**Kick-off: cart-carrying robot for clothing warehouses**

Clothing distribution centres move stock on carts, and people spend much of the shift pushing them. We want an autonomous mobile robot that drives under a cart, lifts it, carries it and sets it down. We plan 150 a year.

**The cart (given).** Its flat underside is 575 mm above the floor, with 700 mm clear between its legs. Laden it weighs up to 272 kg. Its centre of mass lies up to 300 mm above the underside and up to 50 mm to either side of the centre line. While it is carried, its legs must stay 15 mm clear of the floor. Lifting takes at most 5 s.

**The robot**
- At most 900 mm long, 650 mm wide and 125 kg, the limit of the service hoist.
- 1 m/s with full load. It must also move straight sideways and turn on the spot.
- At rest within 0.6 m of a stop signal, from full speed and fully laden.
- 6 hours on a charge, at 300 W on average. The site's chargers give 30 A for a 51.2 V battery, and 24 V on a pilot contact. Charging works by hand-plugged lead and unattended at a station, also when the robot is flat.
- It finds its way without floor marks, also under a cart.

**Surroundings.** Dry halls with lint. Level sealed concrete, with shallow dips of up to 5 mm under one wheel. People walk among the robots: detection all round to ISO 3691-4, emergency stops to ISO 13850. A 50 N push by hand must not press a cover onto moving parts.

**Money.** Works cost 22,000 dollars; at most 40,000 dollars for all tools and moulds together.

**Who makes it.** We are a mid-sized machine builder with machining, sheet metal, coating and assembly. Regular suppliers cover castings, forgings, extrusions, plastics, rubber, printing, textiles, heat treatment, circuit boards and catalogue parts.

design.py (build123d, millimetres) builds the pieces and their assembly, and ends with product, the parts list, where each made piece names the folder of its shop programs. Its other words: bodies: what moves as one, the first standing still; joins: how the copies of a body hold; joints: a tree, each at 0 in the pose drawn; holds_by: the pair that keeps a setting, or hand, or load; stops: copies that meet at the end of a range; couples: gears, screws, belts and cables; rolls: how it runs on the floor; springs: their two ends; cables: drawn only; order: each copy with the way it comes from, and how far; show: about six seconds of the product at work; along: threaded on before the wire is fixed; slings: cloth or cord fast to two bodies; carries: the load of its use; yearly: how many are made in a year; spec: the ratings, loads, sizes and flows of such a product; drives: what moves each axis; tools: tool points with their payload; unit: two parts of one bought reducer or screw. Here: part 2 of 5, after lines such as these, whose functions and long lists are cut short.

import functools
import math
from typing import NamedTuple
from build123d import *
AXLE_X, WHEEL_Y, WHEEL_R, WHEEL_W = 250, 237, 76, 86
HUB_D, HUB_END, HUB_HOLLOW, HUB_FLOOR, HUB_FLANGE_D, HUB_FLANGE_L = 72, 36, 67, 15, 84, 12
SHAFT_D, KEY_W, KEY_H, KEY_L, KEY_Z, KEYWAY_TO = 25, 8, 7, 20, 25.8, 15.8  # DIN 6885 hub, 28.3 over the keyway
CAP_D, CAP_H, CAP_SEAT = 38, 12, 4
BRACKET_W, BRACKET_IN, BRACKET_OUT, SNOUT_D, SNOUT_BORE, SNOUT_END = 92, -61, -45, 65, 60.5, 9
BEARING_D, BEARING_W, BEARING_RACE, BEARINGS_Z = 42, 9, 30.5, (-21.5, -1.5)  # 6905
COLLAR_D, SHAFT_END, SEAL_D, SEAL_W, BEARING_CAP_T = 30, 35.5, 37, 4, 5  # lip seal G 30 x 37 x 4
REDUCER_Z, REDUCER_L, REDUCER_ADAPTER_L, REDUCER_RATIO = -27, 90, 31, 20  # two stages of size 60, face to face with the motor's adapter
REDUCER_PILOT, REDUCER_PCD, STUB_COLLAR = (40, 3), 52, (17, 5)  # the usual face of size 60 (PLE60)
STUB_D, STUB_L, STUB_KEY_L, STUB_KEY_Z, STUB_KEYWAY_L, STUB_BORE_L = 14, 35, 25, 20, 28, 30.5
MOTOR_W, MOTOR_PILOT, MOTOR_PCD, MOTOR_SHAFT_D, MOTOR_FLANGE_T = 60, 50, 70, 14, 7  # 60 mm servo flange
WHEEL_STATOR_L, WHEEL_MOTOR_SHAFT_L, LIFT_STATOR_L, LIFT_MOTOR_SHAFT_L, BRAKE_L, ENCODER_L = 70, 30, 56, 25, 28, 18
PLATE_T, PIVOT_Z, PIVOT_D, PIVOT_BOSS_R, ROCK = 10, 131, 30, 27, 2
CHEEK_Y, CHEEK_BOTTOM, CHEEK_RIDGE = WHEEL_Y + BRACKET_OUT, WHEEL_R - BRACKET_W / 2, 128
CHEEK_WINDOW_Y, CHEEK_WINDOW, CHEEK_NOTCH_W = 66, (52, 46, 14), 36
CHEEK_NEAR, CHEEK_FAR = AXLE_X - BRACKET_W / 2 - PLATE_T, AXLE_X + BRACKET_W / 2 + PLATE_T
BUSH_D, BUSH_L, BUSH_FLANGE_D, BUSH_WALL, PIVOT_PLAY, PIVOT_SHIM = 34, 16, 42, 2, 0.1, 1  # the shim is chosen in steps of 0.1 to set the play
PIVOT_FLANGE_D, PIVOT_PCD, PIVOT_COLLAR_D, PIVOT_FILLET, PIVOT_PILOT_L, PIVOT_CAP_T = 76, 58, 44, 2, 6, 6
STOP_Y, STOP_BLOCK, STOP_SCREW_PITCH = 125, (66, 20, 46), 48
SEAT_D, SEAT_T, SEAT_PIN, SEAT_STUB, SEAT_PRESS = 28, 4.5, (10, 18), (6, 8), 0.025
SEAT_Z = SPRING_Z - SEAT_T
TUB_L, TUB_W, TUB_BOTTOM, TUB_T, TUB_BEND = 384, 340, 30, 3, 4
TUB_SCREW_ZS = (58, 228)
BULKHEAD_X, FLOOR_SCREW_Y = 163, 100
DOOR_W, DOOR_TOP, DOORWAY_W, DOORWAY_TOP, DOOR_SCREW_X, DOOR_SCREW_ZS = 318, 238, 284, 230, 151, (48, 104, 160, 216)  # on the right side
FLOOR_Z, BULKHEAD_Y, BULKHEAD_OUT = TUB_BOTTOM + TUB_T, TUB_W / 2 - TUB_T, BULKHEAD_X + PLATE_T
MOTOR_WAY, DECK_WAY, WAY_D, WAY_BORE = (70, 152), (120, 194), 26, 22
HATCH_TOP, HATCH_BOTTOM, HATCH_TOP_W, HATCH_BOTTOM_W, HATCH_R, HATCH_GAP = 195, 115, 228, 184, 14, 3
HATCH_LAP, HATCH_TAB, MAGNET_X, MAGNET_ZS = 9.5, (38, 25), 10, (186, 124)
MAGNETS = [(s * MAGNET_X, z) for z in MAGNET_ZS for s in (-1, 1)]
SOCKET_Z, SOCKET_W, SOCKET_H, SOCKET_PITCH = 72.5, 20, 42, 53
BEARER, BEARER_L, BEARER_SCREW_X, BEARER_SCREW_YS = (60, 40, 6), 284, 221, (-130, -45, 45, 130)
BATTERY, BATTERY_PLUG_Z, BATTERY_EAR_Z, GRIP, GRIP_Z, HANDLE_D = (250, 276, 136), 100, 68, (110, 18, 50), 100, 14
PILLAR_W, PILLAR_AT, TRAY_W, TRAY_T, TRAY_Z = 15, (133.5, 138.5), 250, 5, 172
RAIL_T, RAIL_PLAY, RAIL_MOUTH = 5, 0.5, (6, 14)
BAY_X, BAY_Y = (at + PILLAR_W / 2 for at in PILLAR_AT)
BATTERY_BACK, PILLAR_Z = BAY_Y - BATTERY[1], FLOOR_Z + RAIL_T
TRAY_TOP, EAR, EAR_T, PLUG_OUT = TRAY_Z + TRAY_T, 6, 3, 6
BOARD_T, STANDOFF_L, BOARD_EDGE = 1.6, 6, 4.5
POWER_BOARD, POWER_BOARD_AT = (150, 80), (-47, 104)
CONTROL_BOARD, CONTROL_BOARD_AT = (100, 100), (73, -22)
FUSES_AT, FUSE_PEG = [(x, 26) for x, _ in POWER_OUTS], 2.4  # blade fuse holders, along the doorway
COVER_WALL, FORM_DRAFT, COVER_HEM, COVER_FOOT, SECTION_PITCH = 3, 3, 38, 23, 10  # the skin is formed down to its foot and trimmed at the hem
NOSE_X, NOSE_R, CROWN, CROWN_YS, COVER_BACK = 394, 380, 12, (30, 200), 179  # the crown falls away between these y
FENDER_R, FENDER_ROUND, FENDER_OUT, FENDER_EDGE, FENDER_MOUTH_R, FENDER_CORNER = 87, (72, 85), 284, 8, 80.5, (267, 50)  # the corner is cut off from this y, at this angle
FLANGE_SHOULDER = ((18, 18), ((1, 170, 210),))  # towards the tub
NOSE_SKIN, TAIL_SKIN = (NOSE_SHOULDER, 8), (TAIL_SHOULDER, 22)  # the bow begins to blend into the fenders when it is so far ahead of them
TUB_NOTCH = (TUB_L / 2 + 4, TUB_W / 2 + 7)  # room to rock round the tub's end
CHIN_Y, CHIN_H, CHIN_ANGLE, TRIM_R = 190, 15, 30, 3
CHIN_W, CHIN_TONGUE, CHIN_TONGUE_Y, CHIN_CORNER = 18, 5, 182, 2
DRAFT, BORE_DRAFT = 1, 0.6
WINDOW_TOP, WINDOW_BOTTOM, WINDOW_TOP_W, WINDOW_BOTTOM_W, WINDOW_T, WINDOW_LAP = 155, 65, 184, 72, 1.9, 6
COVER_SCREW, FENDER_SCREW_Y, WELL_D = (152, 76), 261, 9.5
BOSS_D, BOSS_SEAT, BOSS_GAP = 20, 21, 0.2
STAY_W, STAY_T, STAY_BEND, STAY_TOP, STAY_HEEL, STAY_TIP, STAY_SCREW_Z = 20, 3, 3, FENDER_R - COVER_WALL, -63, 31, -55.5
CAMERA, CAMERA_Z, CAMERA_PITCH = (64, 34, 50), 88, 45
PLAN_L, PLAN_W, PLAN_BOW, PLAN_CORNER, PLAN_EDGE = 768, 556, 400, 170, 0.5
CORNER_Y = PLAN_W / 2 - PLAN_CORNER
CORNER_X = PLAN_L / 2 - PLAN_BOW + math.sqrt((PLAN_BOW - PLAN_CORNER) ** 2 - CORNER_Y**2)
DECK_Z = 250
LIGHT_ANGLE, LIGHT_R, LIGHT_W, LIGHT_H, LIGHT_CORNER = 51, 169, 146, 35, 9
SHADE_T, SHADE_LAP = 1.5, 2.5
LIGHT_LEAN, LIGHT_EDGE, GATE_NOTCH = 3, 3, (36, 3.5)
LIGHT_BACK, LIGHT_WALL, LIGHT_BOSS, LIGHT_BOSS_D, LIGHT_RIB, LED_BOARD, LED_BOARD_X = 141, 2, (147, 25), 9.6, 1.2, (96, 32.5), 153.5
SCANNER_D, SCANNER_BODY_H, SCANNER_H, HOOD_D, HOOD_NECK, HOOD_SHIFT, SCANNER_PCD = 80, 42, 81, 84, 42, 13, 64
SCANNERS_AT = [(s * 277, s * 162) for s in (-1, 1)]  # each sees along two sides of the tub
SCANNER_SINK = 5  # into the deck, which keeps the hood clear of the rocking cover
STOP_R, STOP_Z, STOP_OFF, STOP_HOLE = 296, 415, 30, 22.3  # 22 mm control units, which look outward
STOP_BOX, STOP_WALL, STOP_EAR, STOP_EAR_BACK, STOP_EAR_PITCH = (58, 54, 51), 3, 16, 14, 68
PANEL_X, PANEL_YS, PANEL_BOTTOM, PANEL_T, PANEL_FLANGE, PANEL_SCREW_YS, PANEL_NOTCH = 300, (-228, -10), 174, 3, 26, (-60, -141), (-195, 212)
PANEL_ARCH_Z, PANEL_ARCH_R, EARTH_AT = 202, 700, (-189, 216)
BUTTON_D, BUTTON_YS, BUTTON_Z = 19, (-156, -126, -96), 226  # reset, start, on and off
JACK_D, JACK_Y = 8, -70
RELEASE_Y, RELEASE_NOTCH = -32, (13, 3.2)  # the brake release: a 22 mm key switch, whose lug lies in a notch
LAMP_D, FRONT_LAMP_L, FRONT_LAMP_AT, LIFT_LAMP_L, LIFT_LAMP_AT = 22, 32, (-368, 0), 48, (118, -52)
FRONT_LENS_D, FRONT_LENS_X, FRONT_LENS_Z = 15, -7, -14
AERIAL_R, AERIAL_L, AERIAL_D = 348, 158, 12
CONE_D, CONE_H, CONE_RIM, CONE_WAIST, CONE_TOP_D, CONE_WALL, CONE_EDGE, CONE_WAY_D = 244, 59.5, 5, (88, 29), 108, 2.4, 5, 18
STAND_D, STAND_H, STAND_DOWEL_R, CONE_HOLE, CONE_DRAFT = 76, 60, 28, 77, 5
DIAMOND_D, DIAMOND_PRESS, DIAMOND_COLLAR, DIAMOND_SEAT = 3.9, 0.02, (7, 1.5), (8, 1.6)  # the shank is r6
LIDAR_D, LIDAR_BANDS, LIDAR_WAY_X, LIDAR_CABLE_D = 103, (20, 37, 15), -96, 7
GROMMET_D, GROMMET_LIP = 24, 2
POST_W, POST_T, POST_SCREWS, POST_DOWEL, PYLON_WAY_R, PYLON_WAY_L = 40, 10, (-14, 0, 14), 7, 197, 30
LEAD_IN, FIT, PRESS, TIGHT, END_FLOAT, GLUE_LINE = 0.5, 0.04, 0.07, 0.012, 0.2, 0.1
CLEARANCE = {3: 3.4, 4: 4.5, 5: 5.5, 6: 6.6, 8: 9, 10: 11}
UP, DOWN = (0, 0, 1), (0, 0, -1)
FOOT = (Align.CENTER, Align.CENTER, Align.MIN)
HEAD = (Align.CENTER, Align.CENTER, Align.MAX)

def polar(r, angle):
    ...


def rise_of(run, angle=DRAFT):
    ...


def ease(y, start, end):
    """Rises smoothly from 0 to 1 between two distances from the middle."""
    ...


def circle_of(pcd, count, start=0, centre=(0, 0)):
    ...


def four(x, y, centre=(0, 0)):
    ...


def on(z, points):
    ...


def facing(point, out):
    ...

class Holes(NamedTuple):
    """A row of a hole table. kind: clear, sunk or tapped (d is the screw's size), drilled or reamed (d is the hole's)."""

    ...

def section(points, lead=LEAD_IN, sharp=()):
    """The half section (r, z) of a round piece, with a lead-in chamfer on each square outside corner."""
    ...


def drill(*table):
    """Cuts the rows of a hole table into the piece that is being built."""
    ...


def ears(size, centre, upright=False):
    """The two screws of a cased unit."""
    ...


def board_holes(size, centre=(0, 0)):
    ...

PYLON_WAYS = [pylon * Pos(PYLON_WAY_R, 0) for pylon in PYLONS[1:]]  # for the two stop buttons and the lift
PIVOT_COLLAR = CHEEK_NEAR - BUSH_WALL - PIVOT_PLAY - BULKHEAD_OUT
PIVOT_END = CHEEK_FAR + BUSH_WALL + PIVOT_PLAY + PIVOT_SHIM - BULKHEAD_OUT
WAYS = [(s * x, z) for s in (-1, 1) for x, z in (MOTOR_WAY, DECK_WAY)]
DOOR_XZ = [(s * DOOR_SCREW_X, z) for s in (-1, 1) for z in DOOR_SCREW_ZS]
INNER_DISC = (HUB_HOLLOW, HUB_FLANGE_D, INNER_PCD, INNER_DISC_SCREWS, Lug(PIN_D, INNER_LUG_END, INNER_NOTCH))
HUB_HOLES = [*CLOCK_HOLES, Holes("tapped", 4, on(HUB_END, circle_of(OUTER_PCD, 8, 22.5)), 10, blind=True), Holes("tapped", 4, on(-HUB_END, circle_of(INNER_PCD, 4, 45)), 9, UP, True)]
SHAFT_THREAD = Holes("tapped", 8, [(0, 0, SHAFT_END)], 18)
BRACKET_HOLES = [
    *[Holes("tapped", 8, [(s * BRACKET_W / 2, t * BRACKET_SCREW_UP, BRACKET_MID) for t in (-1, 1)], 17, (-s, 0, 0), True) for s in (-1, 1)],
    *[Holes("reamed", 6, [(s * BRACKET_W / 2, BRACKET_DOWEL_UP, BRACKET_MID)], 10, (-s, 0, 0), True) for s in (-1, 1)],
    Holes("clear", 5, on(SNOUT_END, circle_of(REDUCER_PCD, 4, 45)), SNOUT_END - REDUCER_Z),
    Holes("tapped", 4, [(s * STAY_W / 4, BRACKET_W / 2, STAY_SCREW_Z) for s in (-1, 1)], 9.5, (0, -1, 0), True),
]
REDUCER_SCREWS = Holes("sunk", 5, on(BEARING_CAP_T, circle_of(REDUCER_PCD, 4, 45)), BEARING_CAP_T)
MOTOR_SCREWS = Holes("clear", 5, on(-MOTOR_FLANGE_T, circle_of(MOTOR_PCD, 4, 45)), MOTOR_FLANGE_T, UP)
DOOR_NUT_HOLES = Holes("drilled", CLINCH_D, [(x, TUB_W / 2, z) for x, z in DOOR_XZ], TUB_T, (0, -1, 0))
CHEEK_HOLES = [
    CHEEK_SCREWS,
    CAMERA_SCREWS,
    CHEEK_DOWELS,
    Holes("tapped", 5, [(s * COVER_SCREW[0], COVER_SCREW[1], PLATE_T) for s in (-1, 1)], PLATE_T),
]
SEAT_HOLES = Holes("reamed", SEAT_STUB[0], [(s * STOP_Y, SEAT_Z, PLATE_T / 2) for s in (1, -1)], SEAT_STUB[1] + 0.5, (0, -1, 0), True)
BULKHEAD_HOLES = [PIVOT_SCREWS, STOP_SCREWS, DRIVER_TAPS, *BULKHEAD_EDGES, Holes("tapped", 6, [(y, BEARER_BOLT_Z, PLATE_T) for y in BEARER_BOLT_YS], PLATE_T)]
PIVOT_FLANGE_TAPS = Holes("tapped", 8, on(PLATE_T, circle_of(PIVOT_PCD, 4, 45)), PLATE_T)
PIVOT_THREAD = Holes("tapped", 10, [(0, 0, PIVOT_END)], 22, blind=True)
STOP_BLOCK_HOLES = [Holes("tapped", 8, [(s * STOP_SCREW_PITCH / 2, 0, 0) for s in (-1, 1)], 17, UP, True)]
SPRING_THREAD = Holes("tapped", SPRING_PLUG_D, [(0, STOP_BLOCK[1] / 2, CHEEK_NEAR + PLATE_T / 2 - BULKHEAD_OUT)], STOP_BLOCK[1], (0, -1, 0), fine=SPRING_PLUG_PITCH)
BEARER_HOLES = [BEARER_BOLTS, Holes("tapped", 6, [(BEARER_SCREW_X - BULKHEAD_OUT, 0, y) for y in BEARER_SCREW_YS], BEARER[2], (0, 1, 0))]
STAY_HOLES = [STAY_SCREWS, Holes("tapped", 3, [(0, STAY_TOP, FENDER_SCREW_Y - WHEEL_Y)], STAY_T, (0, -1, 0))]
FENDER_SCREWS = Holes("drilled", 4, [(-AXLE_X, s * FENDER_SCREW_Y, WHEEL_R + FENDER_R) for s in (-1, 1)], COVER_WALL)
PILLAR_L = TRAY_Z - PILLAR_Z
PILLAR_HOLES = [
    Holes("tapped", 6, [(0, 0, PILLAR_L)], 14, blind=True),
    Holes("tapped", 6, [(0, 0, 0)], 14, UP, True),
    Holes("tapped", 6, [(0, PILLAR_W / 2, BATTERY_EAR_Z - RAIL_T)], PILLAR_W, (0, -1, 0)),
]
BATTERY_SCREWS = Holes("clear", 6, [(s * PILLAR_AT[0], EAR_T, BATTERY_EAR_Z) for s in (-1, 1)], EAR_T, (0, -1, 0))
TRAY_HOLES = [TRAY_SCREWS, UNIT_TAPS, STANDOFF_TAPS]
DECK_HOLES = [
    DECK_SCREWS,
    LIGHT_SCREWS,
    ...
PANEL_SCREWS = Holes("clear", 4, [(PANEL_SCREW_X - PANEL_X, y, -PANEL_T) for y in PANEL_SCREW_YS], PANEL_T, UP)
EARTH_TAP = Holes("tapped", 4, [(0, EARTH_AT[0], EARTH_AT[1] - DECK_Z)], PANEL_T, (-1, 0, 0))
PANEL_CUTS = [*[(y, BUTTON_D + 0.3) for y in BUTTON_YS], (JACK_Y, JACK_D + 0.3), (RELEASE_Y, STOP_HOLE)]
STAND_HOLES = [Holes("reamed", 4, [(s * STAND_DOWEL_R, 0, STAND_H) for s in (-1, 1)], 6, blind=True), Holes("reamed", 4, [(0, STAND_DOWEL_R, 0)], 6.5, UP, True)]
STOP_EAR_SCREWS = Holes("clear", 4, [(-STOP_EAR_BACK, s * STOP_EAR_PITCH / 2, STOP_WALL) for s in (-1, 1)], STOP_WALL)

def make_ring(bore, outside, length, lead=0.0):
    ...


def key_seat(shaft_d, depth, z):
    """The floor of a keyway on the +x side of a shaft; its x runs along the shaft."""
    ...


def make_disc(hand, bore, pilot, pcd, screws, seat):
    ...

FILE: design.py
def make_inner_disc_lh():
    return make_disc(-1, *INNER_DISC)


def make_hub():
    """Slim under the rollers, with a flange for the inner disc's screws."""
    r, flange, neck = (HUB_D - FIT) / 2, (HUB_FLANGE_D - FIT) / 2, HUB_FLANGE_L - HUB_END
    outside = [(SHAFT_D / 2, HUB_END), (r, HUB_END), (r, neck + flange - r), (flange, neck), (flange, -HUB_END)]
    with BuildPart() as hub:
        revolve(section([*outside, (HUB_HOLLOW / 2, -HUB_END), (HUB_HOLLOW / 2, HUB_FLOOR), (SHAFT_D / 2, HUB_FLOOR)]), Axis.Z)
        with Locations((KEYWAY_TO, 0, HUB_FLOOR)):
            Box(KEY_W, KEY_W, HUB_END - HUB_FLOOR, align=(Align.MAX, Align.CENTER, Align.MIN), mode=Mode.SUBTRACT)
        drill(*HUB_HOLES)
    return hub.part


def make_hub_cap():
    with BuildPart() as cap:
        revolve(section([(4.5, 0), (CAP_D / 2, 0), (CAP_D / 2, CAP_H - 3), (CAP_D / 2 - 3, CAP_H), (7.5, CAP_H), (7.5, CAP_SEAT), (4.5, CAP_SEAT)]), Axis.Z)
    return cap.part


def make_hub_spacer():
    return make_ring(SHAFT_D + FIT, COLLAR_D, HUB_FLOOR - BEARINGS_Z[1] - BEARING_W, LEAD_IN)


# ---------------------------------------------------------------- wheel drives


def make_wheel_shaft():
    (low, high), seat, hub, hollow = BEARINGS_Z, (SHAFT_D + TIGHT) / 2, (SHAFT_D - FIT) / 2, BEARINGS_Z[0] + STUB_BORE_L
    pilot, vent = (STUB_D - 0.2) / 2, SHAFT_THREAD.drill / 2
    outside = [(hub, SHAFT_END), (hub, high + BEARING_W + 1), (seat, high + BEARING_W), (seat, high), (COLLAR_D / 2, high), (COLLAR_D / 2, low + BEARING_W), (seat, low + BEARING_W), (seat, low)]
    inside = [(STUB_D / 2, low), (STUB_D / 2, hollow), (pilot, hollow), (pilot, hollow + 0.5), (vent, hollow + 0.5 + 0.6 * (pilot - vent)), (vent, SHAFT_END)]
    with BuildPart() as shaft:
        revolve(section(outside + inside), Axis.Z)
        with BuildSketch(key_seat(SHAFT_D, 4, KEY_Z)):
            SlotCenterToCenter(KEY_L, KEY_W)
        extrude(amount=KEY_H, mode=Mode.SUBTRACT)
        with Locations((STUB_D / 2 + 2.3, 0, low)):
            Box(5, 5, STUB_KEYWAY_L, align=(Align.MAX, Align.CENTER, Align.MIN), mode=Mode.SUBTRACT)
        drill(SHAFT_THREAD)
    return shaft.part


def bracket_section(r):
    """The bearings' bore and the reducer's pilot are bored in one chucking."""
    bore, pilot, shoulder = BEARING_D / 2, REDUCER_PILOT[0] / 2, BEARINGS_Z[0]
    outside = [(SNOUT_BORE / 2, BRACKET_IN), (r, BRACKET_IN), (r, BRACKET_OUT), (SNOUT_D / 2, BRACKET_OUT), (SNOUT_D / 2, SNOUT_END)]
    return section([*outside, (bore, SNOUT_END), (bore, shoulder), (pilot, shoulder), (pilot, REDUCER_Z), (SNOUT_BORE / 2, REDUCER_Z)], sharp=[(pilot, shoulder)])


def make_drive_bracket():
    with BuildPart() as bracket:
        revolve(bracket_section(BRACKET_W), Axis.Z)
        Box(BRACKET_W, BRACKET_W, 2 * WHEEL_W, mode=Mode.INTERSECT)
        drill(*BRACKET_HOLES)
    return bracket.part


def make_bearing_cap():
    """z = 0 lies on the snout. Its spigot keeps the outer ring in, and the reducer's screws pass through it."""
    spigot, tip, seal, floor = (BEARING_D - FIT) / 2, BEARINGS_Z[1] + BEARING_W + END_FLOAT / 2 - SNOUT_END, SEAL_D / 2, BEARING_CAP_T - SEAL_W
    outside = [(seal, tip), (spigot, tip), (spigot, 0), (SNOUT_D / 2, 0), (SNOUT_D / 2, BEARING_CAP_T)]
    with BuildPart() as cap:
        revolve(section([*outside, (seal, BEARING_CAP_T), (seal, floor), (seal - 1, floor), (seal - 1, tip + 1)], 0.3), Axis.Z)
        drill(REDUCER_SCREWS)
    return cap.part


def motor_flange():
    with BuildSketch() as flange:
        RectangleRounded(MOTOR_W, MOTOR_W, 4)
    return flange.sketch


def motor_outline():
    with BuildSketch() as outline:
        Rectangle(MOTOR_W, MOTOR_W)
        with Locations(*four(MOTOR_W / 2, MOTOR_W / 2)):
            RectangleRounded(21, 21, 5, mode=Mode.SUBTRACT)  # room for the flange screws
    return outline.sketch


REDUCER_TAPS = Holes("tapped", 5, on(-REDUCER_L, circle_of(MOTOR_PCD, 4, 45)), 11, UP, True)
REDUCER_FACE_TAPS = Holes("tapped", 5, on(0, circle_of(REDUCER_PCD, 4, 45)), 10.5, blind=True)


def make_reducer():
    """z = 0 is its mounting face; the motor comes on at the far end."""
    collar, high = STUB_COLLAR
    gears = [(0, high), (collar / 2 + 0.1, high), (collar / 2 + 0.1, -22), (22, -22), (22, -55), (13.1, -55)]
    with BuildPart() as reducer:
        Cylinder(MOTOR_W / 2, REDUCER_L, align=HEAD)
        Cylinder((REDUCER_PILOT[0] - FIT) / 2, REDUCER_PILOT[1], align=FOOT)
        extrude(Pos(0, 0, -REDUCER_L) * motor_flange(), REDUCER_ADAPTER_L)
        revolve(section([*gears, (13.1, 4 - REDUCER_L), (MOTOR_PILOT / 2, 4 - REDUCER_L), (MOTOR_PILOT / 2, -REDUCER_L), (0, -REDUCER_L)], 0), Axis.Z, mode=Mode.SUBTRACT)
        drill(REDUCER_FACE_TAPS, REDUCER_TAPS)
    return reducer.part


def make_reducer_output():
    r, (collar, high) = (STUB_D - FIT) / 2, STUB_COLLAR
    with BuildPart() as output:
        revolve(section([(0, STUB_L), (r, STUB_L), (r, high), (collar / 2, high), (collar / 2, -22.1), (21, -22.1), (21, -54.9), (6.5, -54.9), (6.5, -30), (0, -30)], 0), Axis.Z)
        with BuildSketch(key_seat(STUB_D, 3, STUB_KEY_Z)):
            SlotOverall(STUB_KEY_L, 5)
        extrude(amount=5, mode=Mode.SUBTRACT)
    return output.part


def motor_keyway(start, end):
    with Locations((MOTOR_SHAFT_D / 2 + 2.3, 0, start)):
        Box(5, 5, end - start, align=(Align.MAX, Align.CENTER, Align.MIN), mode=Mode.SUBTRACT)


def make_reducer_input():
    """The sun shaft, with the keyed bore that takes the motor's shaft."""
    mouth, floor = 6 - REDUCER_L, WHEEL_MOTOR_SHAFT_L + 0.2 - REDUCER_L
    with BuildPart() as sun:
        revolve(section([(0, -30.1), (6.4, -30.1), (6.4, -55.1), (13, -55.1), (13, mouth), (MOTOR_SHAFT_D / 2, mouth), (MOTOR_SHAFT_D / 2, floor), (0, floor)], 0), Axis.Z)
        motor_keyway(mouth, floor)
    return sun.part


def make_motor_stator(length):
    """z = 0 is the face of the flange; the plug for phases and brake stands on the +y side."""
    with BuildPart() as stator:
        extrude(motor_flange(), -MOTOR_FLANGE_T)
        extrude(motor_outline(), -length)
        Cylinder(MOTOR_PILOT / 2 - 0.02, 3, align=FOOT)
        with Locations((0, MOTOR_W / 2, -22)):
            Box(18, 10, 22, align=(Align.CENTER, Align.MIN, Align.CENTER))
        revolve(section([(0, 3), (7.6, 3), (7.6, -12), (16, -12), (16, 8 - length), (6.1, 8 - length), (6.1, -length), (0, -length)], 0), Axis.Z, mode=Mode.SUBTRACT)
        drill(MOTOR_SCREWS)
    return stator.part


def make_motor_brake():
    with BuildPart() as brake:
        extrude(motor_outline(), -BRAKE_L)
        revolve(section([(0, 0), (6.1, 0), (6.1, -4), (22.5, -4), (22.5, -9), (6.1, -9), (6.1, -BRAKE_L), (0, -BRAKE_L)], 0), Axis.Z, mode=Mode.SUBTRACT)
    return brake.part


def make_motor_encoder():
    with BuildPart() as encoder:
        extrude(motor_outline(), -ENCODER_L)
        with Locations((0, MOTOR_W / 2, -ENCODER_L / 2)):
            Box(16, 8, 14, align=(Align.CENTER, Align.MIN, Align.CENTER))
        Cylinder(20, ENCODER_L - 4, align=HEAD, mode=Mode.SUBTRACT)
    return encoder.part


def make_motor_rotor(length, shaft):
    """Shaft with its key, magnets, brake disc and code disc."""
    back = -length - BRAKE_L
    front = [(0, shaft), (MOTOR_SHAFT_D / 2, shaft), (MOTOR_SHAFT_D / 2, 3), (7.5, 3), (7.5, -12.1), (15.4, -12.1), (15.4, 8.1 - length), (6, 8.1 - length)]
    discs = [(6, -length - 4.1), (22, -length - 4.1), (22, -length - 8.9), (6, -length - 8.9), (6, back - 4), (17, back - 4), (17, back - 6), (0, back - 6)]
    with BuildPart() as rotor:
        revolve(section(front + discs, 0), Axis.Z)
        with BuildSketch(key_seat(MOTOR_SHAFT_D, 3, shaft - 9)):
            SlotOverall(14, 5)
        extrude(amount=5)
    return rotor.part


# ---------------------------------------------------------------- axles: x runs across the robot, y is the height


def make_axle_cheek():
    """Its top falls away by the rocker's angle, so that it meets the stop blocks flat; the springs stand in its notches."""
    eaves = CHEEK_RIDGE - rise_of(CHEEK_Y, ROCK)
    with BuildPart() as cheek:
        with BuildSketch() as outline:
            Polygon((-CHEEK_Y, CHEEK_BOTTOM), (CHEEK_Y, CHEEK_BOTTOM), (CHEEK_Y, eaves), (0, CHEEK_RIDGE), (-CHEEK_Y, eaves), align=None)
            with Locations((0, PIVOT_Z)):
                Circle(PIVOT_BOSS_R)
            with Locations([(s * STOP_Y, SEAT_Z) for s in (-1, 1)]):
                RectangleRounded(CHEEK_NOTCH_W, BRACKET_W, 3, align=(Align.CENTER, Align.MIN), mode=Mode.SUBTRACT)
            fillet(outline.vertices().filter_by(lambda v: abs(v.X) > CHEEK_Y - 1), 3)
            fillet(outline.vertices().filter_by(lambda v: abs(v.X) < 2 * PIVOT_BOSS_R and v.Y < CHEEK_RIDGE), 20)
            with Locations((0, PIVOT_Z)):
                Circle(BUSH_D / 2, mode=Mode.SUBTRACT)
            with Locations([(s * CHEEK_WINDOW_Y, WHEEL_R) for s in (-1, 1)]):
                RectangleRounded(*CHEEK_WINDOW, mode=Mode.SUBTRACT)
        extrude(amount=PLATE_T)
        drill(*CHEEK_HOLES, SEAT_HOLES)
    return cheek.part


def pivot_section():
    r = (PIVOT_D - FIT) / 2
    flange = [(0, -PIVOT_PILOT_L), (PIVOT_D / 2 - 0.15, -PIVOT_PILOT_L), (PIVOT_D / 2 - 0.15, 0), (PIVOT_FLANGE_D / 2, 0), (PIVOT_FLANGE_D / 2, PLATE_T), (PIVOT_COLLAR_D / 2, PLATE_T)]
    return section([*flange, (PIVOT_COLLAR_D / 2, PIVOT_COLLAR), (r, PIVOT_COLLAR), (r, PIVOT_END), (0, PIVOT_END)])


def make_pivot_pin():
    """Quenched and tempered bar. Sideways at peak torque the wheels bend it by 342 N m, 230 MPa in the fillet."""
    with BuildPart() as pin:
        revolve(pivot_section(), Axis.Z)
        fillet(pin.edges().filter_by(GeomType.CIRCLE).filter_by(lambda e: abs(e.center().Z - PIVOT_COLLAR) < 0.01).sort_by(SortBy.RADIUS)[0], PIVOT_FILLET)
        drill(PIVOT_FLANGE_TAPS, PIVOT_THREAD)
    return pin.part


def make_pivot_cap():
    return make_ring(CLEARANCE[10], PIVOT_COLLAR_D, PIVOT_CAP_T, LEAD_IN)


def make_spring_seat():
    """Its stub is pressed into the cheek, and its pin guides the spring."""
    (stub, deep), (pin, high) = SEAT_STUB, SEAT_PIN
    r, top = (stub + SEAT_PRESS) / 2, SEAT_T + high
    with BuildPart() as seat:
        revolve(section([(0, -deep), (r, -deep), (r, 0), (SEAT_D / 2, 0), (SEAT_D / 2, SEAT_T), (pin / 2, SEAT_T), (pin / 2, top), (0, top)]), Axis.Z)
    return seat.part


def make_stop_block():
    """The spring drops in through its thread, and the plug is screwed down on it as far as its collar."""
    with BuildPart() as block:
        Box(*STOP_BLOCK, align=FOOT)
        drill(*STOP_BLOCK_HOLES, SPRING_THREAD)
    return block.part


# ---------------------------------------------------------------- tub


def trapezoid(top, bottom, top_w, bottom_w, grow, radii):
    """An upright trapezoid, grown all round, with the radii of its lower and upper corners."""
    slant = (top_w - bottom_w) / 2 / (top - bottom)
    side = grow * math.hypot(1, slant)
    high, low = top_w / 2 + side + grow * slant, bottom_w / 2 + side - grow * slant
    with BuildSketch() as shape:
        Polygon((-low, bottom - grow), (low, bottom - grow), (high, top + grow), (-high, top + grow), align=None)
        fillet(shape.vertices().group_by(Axis.Y)[0], max(radii[0] + grow, 2))
        fillet(shape.vertices().group_by(Axis.Y)[-1], max(radii[1] + grow, 2))
    return shape.sketch


def hatch_outline(grow):
    return trapezoid(HATCH_TOP, HATCH_BOTTOM, HATCH_TOP_W, HATCH_BOTTOM_W, grow, (HATCH_R, 3))


def strip(points, t, bend):
    """The section of bent sheet, from the corners of its middle line."""
    with BuildSketch() as shape:
        with BuildLine():
            FilletPolyline(*points, radius=bend + t / 2)
            offset(amount=t / 2, side=Side.BOTH, kind=Kind.INTERSECTION)
        make_face()
        for end, before in ((points[0], points[1]), (points[-1], points[-2])):  # square ends
            way = Vector(end) - Vector(before)
            with Locations(Location(end, math.degrees(math.atan2(way.Y, way.X)))):
                Rectangle(t, 2 * t, align=(Align.MIN, Align.CENTER), mode=Mode.SUBTRACT)
    return shape.sketch


TUB_SCREW_X = BULKHEAD_X + PLATE_T / 2


def socket_cuts():
    with BuildSketch() as cuts:
        with Locations((0, SOCKET_Z)):
            RectangleRounded(SOCKET_W + 0.6, SOCKET_H + 0.6, 2)
            with GridLocations(0, SOCKET_PITCH, 1, 2):
                Circle(CLEARANCE[4] / 2)
    return cuts.sketch


def tub_wall_cuts(side, sill=0):
    """The left wall (-1) has the hatch and the socket; the right one has the doorway, open down to the sill."""
    with BuildSketch() as cuts:
        if side < 0:
            add([hatch_outline(HATCH_GAP / 2), socket_cuts()])
        else:
            with Locations((0, sill)):
                Rectangle(DOORWAY_W, DOORWAY_TOP - sill, align=(Align.CENTER, Align.MIN))
            fillet(cuts.vertices().group_by(Axis.Y)[-1], 8)
        with Locations([(s * TUB_SCREW_X, z) for s in (-1, 1) for z in TUB_SCREW_ZS]):
            Circle(3)
    return cuts.sketch


def tub_floor_cuts():
    with BuildSketch() as cuts:
        with Locations(four(TUB_SCREW_X, FLOOR_SCREW_Y)):
            Circle(CLEARANCE[5] / 2)
        with Locations(four(*PILLAR_AT)):
            Circle(CLEARANCE[6] / 2)
    return cuts.sketch


def make_tub():
    y, z = (TUB_W - TUB_T) / 2, TUB_BOTTOM + TUB_T / 2
    with BuildPart() as tub:
        extrude(Plane.YZ * strip([(-y, DECK_Z), (-y, z), (y, z), (y, DECK_Z)], TUB_T, TUB_BEND), TUB_L / 2, both=True)
        for side in (-1, 1):
            extrude(Plane.XZ.offset(-side * (BULKHEAD_Y - TUB_BEND)) * tub_wall_cuts(side), TUB_W, dir=(0, side, 0), mode=Mode.SUBTRACT)
        extrude(tub_floor_cuts(), FLOOR_Z, mode=Mode.SUBTRACT)
        drill(DOOR_NUT_HOLES)
    return tub.part


def door_outline():
    with BuildSketch() as outline:
        with Locations((0, TUB_BOTTOM)):
            RectangleRounded(DOOR_W, DOOR_TOP - TUB_BOTTOM, 8, align=(Align.CENTER, Align.MIN))
    return outline.sketch


def make_door():
    """Battery and fuses are reached this way; screwed on, it stiffens the wall again."""
    with BuildPart() as door:
        extrude(door_outline(), TUB_T)
        chamfer(door.edges().filter_by(Axis.Z, reverse=True), PLAN_EDGE)
        with BuildSketch():
            add(socket_cuts())
            with Locations(DOOR_XZ):
                Circle(2.5)
        extrude(amount=TUB_T, mode=Mode.SUBTRACT)
    return door.part


def make_bulkhead():
    """One plate for both ends: it takes a rocker's pin and its stop blocks."""
    with BuildPart() as bulkhead:
        with BuildSketch() as outline:
            with Locations((0, FLOOR_Z)):
                Rectangle(2 * BULKHEAD_Y, DECK_Z - FLOOR_Z, align=(Align.CENTER, Align.MIN))
            fillet(outline.vertices().group_by(Axis.Y)[0], TUB_BEND + 2)
            with Locations((0, PIVOT_Z)):
                Circle(PIVOT_D / 2, mode=Mode.SUBTRACT)
            with Locations(WAYS):
                Circle(WAY_D / 2, mode=Mode.SUBTRACT)
        extrude(amount=PLATE_T)
        drill(*BULKHEAD_HOLES)
    return bulkhead.part


def make_deck_bearer():
    w, h, t = BEARER
    with BuildPart() as bearer:
        with BuildSketch():
            Polygon((0, 0), (w, 0), (w, t), (t, t), (t, h), (0, h), align=None)
        extrude(amount=BEARER_L / 2, both=True)
        drill(*BEARER_HOLES)
    return bearer.part


def make_hatch():
    with BuildPart() as hatch:
        extrude(hatch_outline(-HATCH_GAP / 2), TUB_T)
    return hatch.part


def make_hatch_frame():
    """The hatch lies on two tabs in its middle: a push of 12 N on one end tips the other out."""
    with BuildPart() as frame:
        with BuildSketch():
            add(hatch_outline(HATCH_LAP))
            add(hatch_outline(HATCH_GAP / 2), mode=Mode.SUBTRACT)
            with Locations([(0, z + s * HATCH_LAP / 2) for z, s in zip(MAGNET_ZS, (1, -1))]):
                RectangleRounded(*HATCH_TAB, 4)
            with Locations(MAGNETS):
                Circle(5.1, mode=Mode.SUBTRACT)
        extrude(amount=3)
    return frame.part


SOCKET_TAPS = Holes("tapped", 4, [(0, s * SOCKET_PITCH / 2, 0) for s in (-1, 1)], 6)


def make_socket(pads):
    """A panel unit whose flange lies behind the wall, with two sunk pins or two raised pads, and a pilot contact between them."""
    with BuildPart() as socket:
        Box(SOCKET_W + 4, SOCKET_PITCH + 10, 6, align=HEAD)
        with BuildSketch(Plane.XY.offset(TUB_T + 2)):
            RectangleRounded(SOCKET_W, SOCKET_H, 2)
        extrude(amount=-20)
        with Locations((0, 0, TUB_T + 2)):
            if pads:
                Cylinder(2, 2, align=FOOT)
                with GridLocations(0, SOCKET_H / 2, 1, 2):
                    Box(SOCKET_W - 4, 12, 3, align=FOOT)
            else:
                Cylinder(2, 8, align=HEAD, mode=Mode.SUBTRACT)
                with GridLocations(0, SOCKET_H / 2, 1, 2):
                    Cylinder(4, 12, align=HEAD, mode=Mode.SUBTRACT)
        drill(SOCKET_TAPS)
    return socket.part


# ---------------------------------------------------------------- electrics


def make_battery():
    """y = 0 is the face behind the door, with a handle and two ears; plugs and breaker lie behind the hatch."""
    with BuildPart() as battery:
        Box(*BATTERY, align=(Align.CENTER, Align.MAX, Align.MIN))
        fillet(battery.edges().filter_by(Axis.Z).group_by(Axis.Y)[0], 8)
        with Locations([(s * BATTERY[0] / 2, 0, BATTERY_EAR_Z) for s in (-1, 1)]):
            Box(2 * BAY_X - BATTERY[0], EAR_T, 80, align=(Align.CENTER, Align.MIN, Align.CENTER))
        with Locations((0, 0, GRIP_Z)):
            Box(*GRIP, align=(Align.CENTER, Align.MAX, Align.CENTER), mode=Mode.SUBTRACT)
        with BuildSketch(Plane.XY.offset(GRIP_Z)) as handle:
            Rectangle(GRIP[0] + 2 * HANDLE_D, 1.5 * HANDLE_D, align=(Align.CENTER, Align.MIN))
            fillet(handle.vertices().group_by(Axis.Y)[-1], HANDLE_D)
            RectangleRounded(GRIP[0], 1.5 * HANDLE_D, 5, mode=Mode.SUBTRACT)
        extrude(amount=HANDLE_D / 2, both=True)
        with Locations((60, -BATTERY[1], 118)):  # breaker
            Box(36, 14, 24, align=(Align.CENTER, Align.MAX, Align.CENTER))
        with Locations((-10, -BATTERY[1], BATTERY_PLUG_Z)):  # keyed plugs
            Box(90, 4, 24)
        drill(BATTERY_SCREWS)
    return battery.part


def make_battery_guide():
    """Two rails with a flared mouth, and an end stop; the tray's pillars clamp it to the floor."""
    inside, stop, (flare, mouth) = BATTERY[0] / 2 + RAIL_PLAY, BATTERY_BACK - RAIL_PLAY, RAIL_MOUTH
    side = [(BAY_X, -BAY_Y), (BAY_X, BAY_Y + mouth), (inside + flare, BAY_Y + mouth), (inside, BAY_Y), (inside, stop)]
    with BuildPart() as guide:
        with BuildSketch() as outline:
            Polygon(*side, *[(-x, y) for x, y in side[::-1]], align=None)
            fillet(outline.vertices(), 3)
            with Locations(four(*PILLAR_AT)):
                Circle(CLEARANCE[6] / 2, mode=Mode.SUBTRACT)
        extrude(amount=RAIL_T)
    return guide.part


def make_unit(size, plugs="top", fins=0):
    """A cased unit on a base with two ears. Its keyed plugs stand in a row: on top, at the +x end or on the -y flank."""
    length, w, h = size
    with BuildPart() as unit:
        Box(length, w, h - 4, align=FOOT)
        fillet(unit.edges().filter_by(Axis.Z), 3)
        Box(length + 4 * EAR, 16, EAR_T, align=FOOT)
        if plugs == "top":
            with Locations((0, 8 - w / 2, 0)):
                Box(length - 10, 12, h, align=FOOT)
        elif plugs == "end":
            with Locations([(length / 2, s * (w / 4 + 2.5), h / 2 + 2) for s in (-1, 1)]):
                Box(2 * PLUG_OUT, 25, 14)
        else:
            with Locations((0, -w / 2, h / 2 + 6)):
                Box(length - 10, 2 * PLUG_OUT, 14)
        if fins:
            with Locations((0, 8 * (plugs == "top"), 0)):
                with GridLocations(0, (w - 24) / fins, 1, fins):
                    Box(length - 10, 2, h, align=FOOT)
        drill(Holes("clear", 4, on(EAR_T, ears(size, (0, 0))), EAR_T))
    return unit.part


def make_pillar():
    with BuildPart() as pillar:
        Box(PILLAR_W, PILLAR_W, PILLAR_L, align=FOOT)
        drill(*PILLAR_HOLES)
    return pillar.part


def make_tray():
    """It is waisted for the cables that rise along the bulkheads."""
    with BuildPart() as tray:
        with BuildSketch() as outline:
            Rectangle(TRAY_W, 2 * BAY_Y)
            with GridLocations(0, 2 * PILLAR_AT[1], 1, 2):
                Rectangle(2 * BAY_X, PILLAR_W)
            fillet(outline.vertices(), 4)
        extrude(amount=TRAY_T)
        drill(*TRAY_HOLES)
    return tray.part


def make_board(size, *holes):
    with BuildPart() as board:
        with BuildSketch():
            Rectangle(*size)
            for places, d in holes:
                with Locations(places):
                    Circle(d / 2, mode=Mode.SUBTRACT)
        extrude(amount=BOARD_T)
    return board.part


def make_power_board():
    return make_board(POWER_BOARD, (board_holes(POWER_BOARD), 3.2), (FUSES_AT, FUSE_PEG))


def make_control_board():
    return make_board(CONTROL_BOARD, (board_holes(CONTROL_BOARD), 3.2))

def make_led_board():
    return make_board(LED_BOARD)


# ---------------------------------------------------------------- covers


def bow_x(y):
    return NOSE_X - NOSE_R + math.sqrt(NOSE_R**2 - y**2)


def cover_top(y):
    return WHEEL_R + FENDER_R + CROWN * (1 - ease(y, *CROWN_YS))


def shoulder_at(y, middle, steps):
    share = sum(part * ease(y, *span) for part, *span in steps)
    return [a + (b - a) * share for a, b in zip(middle, FENDER_ROUND)]


def front_wall(y, shoulder, blend):
    """Its x, and its shoulder's run and drop."""
    ahead = bow_x(y) - AXLE_X - FENDER_R
    return Vector(-AXLE_X - FENDER_R - max(ahead, 0) - max(blend - abs(ahead), 0) ** 2 / 4 / blend, *shoulder_at(y, *shoulder))


def back_wall(y):
    (_, *span), = FLANGE_SHOULDER[1]
    return Vector((COVER_BACK - AXLE_X + FENDER_R) * ease(y, *span) - COVER_BACK, *shoulder_at(y, *FLANGE_SHOULDER))


def cover_section(y, skin, inset):
    """Two leaning walls, each with an elliptic shoulder into the top. Where the skin runs aslant, the section cuts more of its thickness."""
    top, ends = cover_top(y) - inset, []
    with BuildSketch(Plane.XZ.offset(-y)) as cut:
        with BuildLine():
            for wall, inward in ((lambda at: front_wall(at, *skin), 1), (back_wall, -1)):
                (x, run, drop), slope = wall(y), wall(y + 0.5) - wall(y - 0.5)
                across_wall = inset * math.hypot(1, 0.8 * slope.X)
                across_round = inset * math.hypot(1, 0.7 * inward * slope.X + 0.2 * (slope.Y + slope.Z))
                less = (0.7 * (across_wall + inset) - across_round) / 0.4  # the inner shoulder is so much tighter
                foot, knee, corner = (Vector(x + inward * (across_wall + rise_of(z - WHEEL_R, FORM_DRAFT)), z) for z in (COVER_FOOT, top - drop + less, top))
                crest = corner + (inward * (run - less), 0)
                Line(foot, knee)
                Bezier(knee, knee + (corner - knee) * 0.55, crest + (corner - crest) * 0.55, crest)
                ends.append((foot, crest))
            for front, back in zip(*ends):
                Line(front, back)
        make_face()
    return cut.sketch


def cover_loft(skin, inset, reach):
    count = math.ceil(reach / SECTION_PITCH)
    sections = [cover_section(k * SECTION_PITCH, skin, inset) for k in range(-count, count + 1)]
    with BuildPart() as body:
        loft(sections)
    return body.part


@functools.cache
def cover_body(skin, inset):
    """The outside of a cover as it is formed, or the tool inside it: each end rolls over into a fender's rim."""
    with BuildPart() as body:
        add(cover_loft(skin, inset, FENDER_OUT))
        for side in (-1, 1):
            split(bisect_by=Plane((0, side * (FENDER_OUT - inset), WHEEL_R), z_dir=(0, -side, -rise_of(1, FORM_DRAFT))))
        fillet([edge for k in (0, -1) for edge in body.faces().sort_by(Axis.Y)[k].edges().sort_by(Axis.Z)[1:]], FENDER_EDGE - inset)
    return body.part


def window_outline():
    return trapezoid(WINDOW_TOP, WINDOW_BOTTOM, WINDOW_TOP_W, WINDOW_BOTTOM_W, 0, (5, TRIM_R))


def hem():
    """What is trimmed off below a cover, seen from the nose."""
    (y, angle), out = FENDER_CORNER, FENDER_OUT + SECTION_PITCH
    side = [(y, COVER_HEM), (out, COVER_HEM + rise_of(out - y, angle)), (out, 0)]
    with BuildSketch(Plane.YZ) as below:
        Polygon(*side[::-1], *[(-y, z) for y, z in side], align=None)
    return below.sketch


def make_cover(skin):
    """It lies on the two fender stays, and two bosses tie its face to the outer cheek."""
    with BuildPart() as cover:
        add(cover_body(skin, 0))
        add(cover_body(skin, COVER_WALL), mode=Mode.SUBTRACT)
        extrude(hem(), -2 * AXLE_X, mode=Mode.SUBTRACT)
        with BuildSketch(Plane.XZ.offset(FENDER_OUT), Plane.XZ.offset(-FENDER_OUT)):
            with Locations((-AXLE_X, 0)):
                SlotCenterToCenter(2 * WHEEL_R, 2 * FENDER_MOUTH_R, rotation=90)
        extrude(amount=2 * FENDER_EDGE, both=True, mode=Mode.SUBTRACT)
        Box(2 * TUB_NOTCH[0], 2 * TUB_NOTCH[1], DECK_Z, align=FOOT, mode=Mode.SUBTRACT)
        with BuildSketch(Plane.YZ.offset(-CHEEK_FAR)):
            add(window_outline())
            with Locations([(s * COVER_SCREW[0], COVER_SCREW[1]) for s in (-1, 1)]):
                Circle(WELL_D / 2)
        extrude(amount=-AXLE_X, mode=Mode.SUBTRACT)
        with Locations(FENDER_SCREWS.at):
            Cylinder(FENDER_SCREWS.d / 2, 4 * COVER_WALL, mode=Mode.SUBTRACT)
    return cover.part


CHIN_TOP = COVER_HEM + CHIN_H
CHIN_CENTRE, CHIN_REBATE = NOSE_R - NOSE_X - rise_of(WHEEL_R - CHIN_TOP, FORM_DRAFT), COVER_WALL + rise_of(CHIN_TONGUE, FORM_DRAFT) + GLUE_LINE


def make_nose_cover():
    with BuildPart() as cover:
        add(make_cover(NOSE_SKIN))
        with BuildSketch(Plane.YZ.offset(-CHEEK_FAR)):
            RectangleRounded(2 * (CHIN_Y + GLUE_LINE), 2 * CHIN_TOP, TRIM_R)
        extrude(amount=-AXLE_X, mode=Mode.SUBTRACT)
    return cover.part


def make_tail_cover():
    return make_cover(TAIL_SKIN)


def make_chin():
    """Drawn about the bow's centre. The nose tucks under here, which would lock it on its tool: so the chin is bonded in"""
    inner, tongue, top = NOSE_R - CHIN_W, NOSE_R - CHIN_REBATE, CHIN_H + CHIN_TONGUE
    end = [(CHIN_Y, 0), (CHIN_Y, CHIN_H - CHIN_CORNER), (CHIN_Y - CHIN_CORNER, CHIN_H), (CHIN_TONGUE_Y, CHIN_H), (CHIN_TONGUE_Y, top)]
    with BuildPart() as chin:
        revolve(section([(inner, 0), (NOSE_R - rise_of(CHIN_H, CHIN_ANGLE), 0), (NOSE_R, CHIN_H), (tongue, CHIN_H), (tongue, top), (inner, top)], 0), Axis.Z)
        with BuildSketch(Plane.YZ):
            Polygon(*end, *[(-y, z) for y, z in end[::-1]], align=None)
        extrude(amount=-2 * NOSE_R, mode=Mode.INTERSECT)
    return chin.part


BOSS_REACH = math.sqrt((NOSE_R - COVER_WALL) ** 2 - COVER_SCREW[0] ** 2)
BOSS_L = NOSE_X - NOSE_R + BOSS_REACH + rise_of(WHEEL_R - COVER_SCREW[1], FORM_DRAFT) - CHEEK_FAR - BOSS_GAP
BOSS_SLOPE = Vector(0, COVER_SCREW[0] / BOSS_REACH, rise_of(1, FORM_DRAFT))
COVER_BOSSES = [Location(Plane((-CHEEK_FAR, s * COVER_SCREW[0], COVER_SCREW[1]), x_dir=(0, s * BOSS_SLOPE.Y, BOSS_SLOPE.Z), z_dir=(-1, 0, 0))) for s in (-1, 1)]
COVER_SCREWS = Holes("clear", 5, [(0, 0, BOSS_SEAT)], BOSS_SEAT)


def make_cover_boss():
    """It stands on the cheek at z = 0; its mitred end is bonded inside the cover's face, behind the hole of the screw's well."""
    with BuildPart() as boss:
        Cylinder(BOSS_D / 2, BOSS_L + BOSS_D, align=FOOT)
        split(bisect_by=Plane((0, 0, BOSS_L), z_dir=(BOSS_SLOPE.length, 0, 1)), keep=Keep.BOTTOM)
        with Locations((0, 0, BOSS_SEAT)):
            Cylinder(WELL_D / 2, BOSS_L, align=FOOT, mode=Mode.SUBTRACT)
        drill(COVER_SCREWS)
    return boss.part


def window_bed(skin, depth):
    return cover_loft(skin, COVER_WALL + GLUE_LINE + depth, WINDOW_TOP_W / 2 + 3 * WINDOW_LAP)


def make_window(skin):
    """A smoked pane, draped to the cover's face and bonded behind it."""
    with BuildPart() as pane:
        with Locations((-NOSE_X, 0, (WINDOW_TOP + WINDOW_BOTTOM) / 2)):
            Box(AXLE_X, WINDOW_TOP_W + WINDOW_LAP, WINDOW_TOP - WINDOW_BOTTOM + 2 * WINDOW_LAP)
        add(window_bed(skin, 0), mode=Mode.INTERSECT)
        add(window_bed(skin, WINDOW_T), mode=Mode.SUBTRACT)
    return pane.part


def make_nose_window():
    return make_window(NOSE_SKIN)


def make_tail_window():
    return make_window(TAIL_SKIN)


def make_fender_stay():
    foot, web, arm = BRACKET_W / 2 + STAY_T / 2, BRACKET_OUT - STAY_T / 2, STAY_TOP - STAY_T / 2
    with BuildPart() as stay:
        extrude(Plane.YZ * strip([(foot, STAY_HEEL), (foot, web), (arm, web), (arm, STAY_TIP)], STAY_T, STAY_BEND), STAY_W / 2, both=True)
        drill(*STAY_HOLES)
    return stay.part


CAMERA_TAPS = Holes("tapped", 4, [(s * CAMERA_PITCH / 2, 0, 0) for s in (-1, 1)], 8, UP, True)


def make_camera():
    with BuildPart() as camera:
        Box(*CAMERA, align=FOOT)
        fillet(camera.edges().filter_by(Axis.Z), 6)
        with Locations((-18, 0, CAMERA[2]), (0, 0, CAMERA[2]), (18, 0, CAMERA[2])):
            Cylinder(6, 2, align=FOOT)
        drill(CAMERA_TAPS)
    return camera.part


# ---------------------------------------------------------------- deck and sensor storey


def plan():
    """The outline of the three big plates: straight sides, bowed ends and round corners."""
    r, bow = PLAN_CORNER, PLAN_BOW
    angle = math.degrees(math.asin(CORNER_Y / (PLAN_BOW - PLAN_CORNER)))
    x, y = (c + v for c, v in zip((CORNER_X, CORNER_Y), polar(r, angle)))
    side = CORNER_Y + r
    corners = [(x, -y), (x, y), (CORNER_X, side), (-CORNER_X, side), (-x, y), (-x, -y), (-CORNER_X, -side), (CORNER_X, -side)]
    with BuildSketch() as outline:
        with BuildLine():
            for a, b, radius in zip(corners, corners[1:] + corners[:1], 2 * [bow, r, 0, r]):
                RadiusArc(a, b, -radius) if radius else Line(a, b)
        make_face()
    return outline.sketch


def big_plate(t):
    with BuildPart() as plate:
        extrude(plan(), t)
        chamfer(plate.edges().filter_by(Axis.Z, reverse=True), PLAN_EDGE)
    return plate.part


def make_deck():
    with BuildPart() as deck:
        add(big_plate(PLATE_T))
        with BuildSketch():
            with Locations((LIDAR_WAY_X, 0)):
                Circle(GROMMET_D / 2)
            with Locations(PYLON_WAYS):
                SlotOverall(PYLON_WAY_L, POST_T)
        extrude(amount=PLATE_T, mode=Mode.SUBTRACT)
        with Locations(SCANNERS_AT):
            Cylinder(SCANNER_D / 2 + 0.5, SCANNER_SINK, align=FOOT, mode=Mode.SUBTRACT)
        drill(*DECK_HOLES)
    return deck.part


def lens_body(inset):
    """It tapers downward all round."""
    depth, half, back = LIGHT_H - inset, LIGHT_W / 2 - inset, LIGHT_BACK + inset
    with BuildPart() as lens:
        with BuildSketch(Plane.YZ.offset(back)) as face_view:
            Polygon((-half, 0), (rise_of(depth) - half, -depth), (half - rise_of(depth), -depth), (half, 0), align=None)
            fillet(face_view.vertices().group_by(Axis.Y)[0], LIGHT_CORNER - inset)
        extrude(amount=LIGHT_R)
        Cone(LIGHT_R - inset - rise_of(LIGHT_H), LIGHT_R - inset, LIGHT_H, align=HEAD, mode=Mode.INTERSECT)
        split(bisect_by=Plane((back, 0, 0), z_dir=(1, 0, rise_of(1, LIGHT_LEAN))))
        fillet([edge for k in (0, -1) for edge in lens.faces().sort_by(Axis.X)[k].edges() if edge.center().Z < -1], LIGHT_EDGE - inset)
    return lens.part


def light_ways():
    """Three notches for cables."""
    with BuildSketch() as ways:
        with Locations([(y, 0) for y in (-58, 0, 58)]):
            Trapezoid(10, 18, 88, align=(Align.CENTER, Align.MIN), rotation=180)
        fillet(ways.vertices().group_by(Axis.Y)[0], 4)
    return ways.sketch


def make_light_lens():
    """An opal cup under a corner of the deck, drawn about that corner's centre; the LED board stands in two channels."""
    floor, bosses = LIGHT_WALL - LIGHT_H, [(LIGHT_BOSS[0], s * LIGHT_BOSS[1]) for s in (-1, 1)]
    with BuildPart() as lens:
        add(lens_body(0))
        add(lens_body(LIGHT_WALL), mode=Mode.SUBTRACT)
        with BuildSketch(Plane.XY.offset(floor)):
            with Locations([(LED_BOARD_X + BOARD_T / 2, s * LED_BOARD[0] / 2) for s in (-1, 1)]):
                Rectangle(BOARD_T + 2 * LIGHT_RIB + 1, 2 * LIGHT_RIB + 2)
            with Locations((LED_BOARD_X + BOARD_T / 2, 0)):
                Rectangle(BOARD_T + 0.3, LED_BOARD[0] + 0.4, mode=Mode.SUBTRACT)
        extrude(amount=LED_BOARD[1] / 3, taper=BORE_DRAFT)
        with Locations(on(floor, bosses)):
            Cone(LIGHT_BOSS_D / 2 + rise_of(-floor, BORE_DRAFT), LIGHT_BOSS_D / 2, -floor, align=FOOT)
            Cone(2.5 - rise_of(-floor - 8, BORE_DRAFT), 2.5, -floor - 8, align=FOOT, mode=Mode.SUBTRACT)
        split(bisect_by=Plane((LIGHT_BACK, 0, 0), z_dir=(1, 0, rise_of(1, LIGHT_LEAN))))
        with Locations(bosses):
            Cylinder(2.5, 8, align=HEAD, mode=Mode.SUBTRACT)
        extrude(Plane.YZ.offset(LIGHT_BACK - 1) * light_ways(), LIGHT_WALL + 3, mode=Mode.SUBTRACT)
    return lens.part


def make_light_shade():
    """A black plate behind the lens, which keeps its light out of the scanner."""
    with BuildPart() as shade:
        with BuildSketch() as outline:
            Rectangle(LIGHT_W + 2 * SHADE_LAP, LIGHT_H + SHADE_LAP, align=(Align.CENTER, Align.MAX))
            fillet(outline.vertices().group_by(Axis.Y)[0], SHADE_LAP)
            add(light_ways(), mode=Mode.SUBTRACT)
            Rectangle(*GATE_NOTCH, align=(Align.CENTER, Align.MAX), mode=Mode.SUBTRACT)  # room for the vestige of the lens's gate
        extrude(amount=SHADE_T)
    return shade.part


SCANNER_TAPS = Holes("tapped", 5, on(0, circle_of(SCANNER_PCD, 3, 60)), 10, blind=True)


def make_scanner():
    with BuildPart() as scanner:
        Cylinder(SCANNER_D / 2, SCANNER_BODY_H, align=HEAD)
        fillet(scanner.edges().group_by(Axis.Z)[0], 4)
        drill(SCANNER_TAPS)
    return scanner.part


def make_scanner_hood():
    h = SCANNER_H - SCANNER_BODY_H
    with BuildPart() as hood:
        revolve(section([(0, 0), (HOOD_NECK / 2, 0), (HOOD_NECK / 2, -6), (HOOD_D / 2, 3 - h), (HOOD_D / 2 - 2, -h), (0, -h)], 0), Axis.Z)
    return hood.part


def make_stop_body():
    with BuildPart() as body:
        revolve(section([(0, -13), (11, -13), (11, 0), (14.75, 0), (14.75, 11), (0, 11)]), Axis.Z)
    return body.part


def make_stop_head():
    with BuildPart() as head:
        with Locations((0, 0, 20)):
            Cylinder(20, 19, align=FOOT)
        fillet(head.edges().group_by(Axis.Z)[-1], 9)
        with Locations((0, 0, 11)):
            Cylinder(9, 10, align=FOOT)
    return head.part


def make_stop_contacts():
    with BuildPart() as contacts:
        Box(29.5, 29.5, 6, align=HEAD)
        with Locations((0, 0, -6)):
            with GridLocations(10, 0, 2, 1):
                Box(9.7, 38, 28, align=HEAD)
    return contacts.part


def stop_box(inset):
    """The outside of a stop button's housing, or the room in it."""
    length, high, deep = STOP_BOX
    with BuildPart() as box:
        with BuildSketch():
            with Locations((-length / 2, 0)):
                RectangleRounded(length - 2 * inset, high - 2 * inset, 6 - inset)
        extrude(amount=deep - inset, taper=DRAFT)
        fillet(box.edges().group_by(Axis.Z)[-1], 4 - inset)
    return box.part


def make_stop_housing():
    """A cup over contacts and terminals, which the pylon's skin closes at z = 0; the button stands in its +x wall."""
    with BuildPart() as housing:
        add(stop_box(0))
        with BuildSketch():
            with Locations((-STOP_EAR_BACK, 0)):
                SlotCenterToCenter(STOP_EAR_PITCH, STOP_EAR, rotation=90)
        extrude(amount=STOP_WALL, taper=DRAFT)
        add(stop_box(STOP_WALL), mode=Mode.SUBTRACT)
        with Locations(facing((0, 0, STOP_OFF), (1, 0, 0))):
            Cylinder(STOP_HOLE / 2, 2 * STOP_WALL, align=HEAD, mode=Mode.SUBTRACT)
        drill(STOP_EAR_SCREWS)
    return housing.part


def make_key_switch_body():
    with BuildPart() as body:
        revolve(section([(0, -16), (11, -16), (11, 0), (15, 0), (15, 7.5), (13.5, 9), (9.6, 9), (9.6, 2), (0, 2)], 0), Axis.Z)
        Box(RELEASE_NOTCH[0] - 0.3, RELEASE_NOTCH[1] - 0.2, 1.6, align=(Align.MIN, Align.CENTER, Align.MAX))
    return body.part


def make_key_switch_lock():
    """The barrel, with its key."""
    with BuildPart() as lock:
        Cylinder(9.5, 8.5, align=FOOT)
        Box(8, 2, 22, align=FOOT)
        with BuildSketch(Plane.XZ):
            with Locations((0, 30)):
                RectangleRounded(24, 20, 7)
            with Locations((0, 35)):
                Circle(2.5, mode=Mode.SUBTRACT)
        extrude(amount=1, both=True)
    return lock.part


def make_key_switch_contacts():
    with BuildPart() as contacts:
        Box(34, 30, 4, align=HEAD)
        with Locations((0, 0, -4)):
            with GridLocations(0, 20, 1, 2):
                Box(40, 9.8, 25, align=HEAD)
    return contacts.part


def make_button_panel():
    """Hangs under the rear left corner of the deck; y is that of the robot."""
    (far, near), low = PANEL_YS, PANEL_BOTTOM - DECK_Z
    with BuildPart() as panel:
        extrude(Plane.XZ.offset(-near) * strip([(-PANEL_FLANGE, -PANEL_T / 2), (-PANEL_T / 2, -PANEL_T / 2), (-PANEL_T / 2, low)], PANEL_T, PANEL_T), near - far)
        with BuildSketch(Plane.YZ):
            with Locations((PANEL_NOTCH[0], PANEL_NOTCH[1] - DECK_Z)):  # room for the corner light
                Rectangle(100, 100, align=(Align.MAX, Align.MIN))
            with Locations((0, PANEL_ARCH_Z - PANEL_ARCH_R - DECK_Z)):  # the tail rocks under it
                Circle(PANEL_ARCH_R)
            for y, d in PANEL_CUTS:
                with Locations((y, BUTTON_Z - DECK_Z)):
                    Circle(d / 2)
            with Locations((RELEASE_Y, BUTTON_Z - DECK_Z)):
                Rectangle(*RELEASE_NOTCH, align=(Align.MIN, Align.CENTER))
        extrude(amount=-PANEL_FLANGE, mode=Mode.SUBTRACT)
        drill(PANEL_SCREWS, EARTH_TAP)
    return panel.part


def make_push_button():
    with BuildPart() as button:
        revolve(section([(0, -22), (8, -22), (8, -16), (BUTTON_D / 2, -16), (BUTTON_D / 2, 0), (11, 0), (10, 2), (7.5, 2), (7.5, 1.5), (0, 1.5)], 0), Axis.Z)
    return button.part


def make_jack():
    with BuildPart() as jack:
        revolve(section([(0, -13), (3.25, -13), (3.25, -8), (JACK_D / 2, -8), (JACK_D / 2, 0), (5, 0), (5, 2), (2.8, 2), (2.8, -7), (1, -7), (1, 1), (0, 1)], 0), Axis.Z)
    return jack.part


def make_lamp(length):
    with BuildPart() as lamp:
        Cylinder(LAMP_D / 2, length, align=HEAD)
        fillet(lamp.edges().group_by(Axis.Z)[0], 9)
        Cylinder(3, PLATE_T, align=FOOT)
    return lamp.part


FRONT_LENS = facing((FRONT_LENS_X, 0, FRONT_LENS_Z), (-1, 0, 0))


def make_front_lamp():
    with BuildPart() as lamp:
        add(make_lamp(FRONT_LAMP_L))
        with Locations(FRONT_LENS):
            Cylinder(FRONT_LENS_D / 2, LAMP_D, align=FOOT, mode=Mode.SUBTRACT)
    return lamp.part


def make_front_lens():
    with BuildPart() as lens:
        Cylinder(FRONT_LENS_D / 2, 8, align=FOOT)
        fillet(lens.edges().group_by(Axis.Z)[-1], 4)
    return lens.part


def make_aerial():
    r = AERIAL_D / 2
    with BuildPart() as aerial:
        revolve(section([(0, -PLATE_T), (4, -PLATE_T), (4, 0), (r, 0), (r, 45), (r - 1, 55), (r - 1.5, AERIAL_L - 2), (r - 3, AERIAL_L), (0, AERIAL_L)], 0), Axis.Z)
    return aerial.part


def cone_body(inset, skirt=0):
    """The cone as a solid, or the room under it, with a skirt below its foot."""
    foot, top = CONE_D / 2 - inset, CONE_H - inset
    flare = Edge.make_three_point_arc((CONE_D / 2 - rise_of(CONE_RIM, CONE_DRAFT), CONE_RIM), CONE_WAIST, (CONE_TOP_D / 2, CONE_H))
    with BuildPart() as cone:
        with BuildSketch(Plane.XZ) as half:
            with BuildLine():
                Polyline((0, -skirt), (foot + rise_of(skirt, CONE_DRAFT), -skirt), (foot - rise_of(top, CONE_DRAFT), top), (0, top), close=True)
            make_face()
            with Locations(flare.arc_center):
                Circle(flare.radius + inset, mode=Mode.SUBTRACT)
            fillet(half.vertices().filter_by(lambda v: v.X > 0 and v.Y > 0), CONE_EDGE - inset)
        revolve(axis=Axis.Z)
    return cone.part


def make_cone():
    with BuildPart() as cone:
        add(cone_body(0))
        add(cone_body(CONE_WALL), mode=Mode.SUBTRACT)
        Cylinder(CONE_HOLE / 2, CONE_H, align=FOOT, mode=Mode.SUBTRACT)
        with Locations((LIDAR_WAY_X, 0, 0)):
            Cylinder(CONE_WAY_D / 2, CONE_H, align=FOOT, mode=Mode.SUBTRACT)
    return cone.part


def make_grommet(hole, way):
    """z = 0 is the top of the plate that it grips."""
    r, lip, bore, low = hole / 2, hole / 2 + GROMMET_LIP, way / 2, -PLATE_T - GROMMET_LIP
    with BuildPart() as grommet:
        revolve(section([(bore, GROMMET_LIP), (lip, GROMMET_LIP), (lip, 0), (r, 0), (r, -PLATE_T), (r + 0.8, -PLATE_T), (r - 1, low), (r - 1.8, low), (bore, -GROMMET_LIP)], 0), Axis.Z)
    return grommet.part


def make_lidar_stand():
    r, hole = STAND_D / 2, CLEARANCE[6] / 2
    with BuildPart() as stand:
        revolve(section([(hole, 0), (r, 0), (r, STAND_H), (hole, STAND_H)]), Axis.Z)
        with Locations((STAND_DOWEL_R, 0, STAND_H)):
            Cylinder(DIAMOND_SEAT[0] / 2, DIAMOND_SEAT[1], align=HEAD, mode=Mode.SUBTRACT)
        drill(*STAND_HOLES)
    return stand.part


LIDAR_TAP = Holes("tapped", 6, [(0, 0, 0)], 12, UP, True)
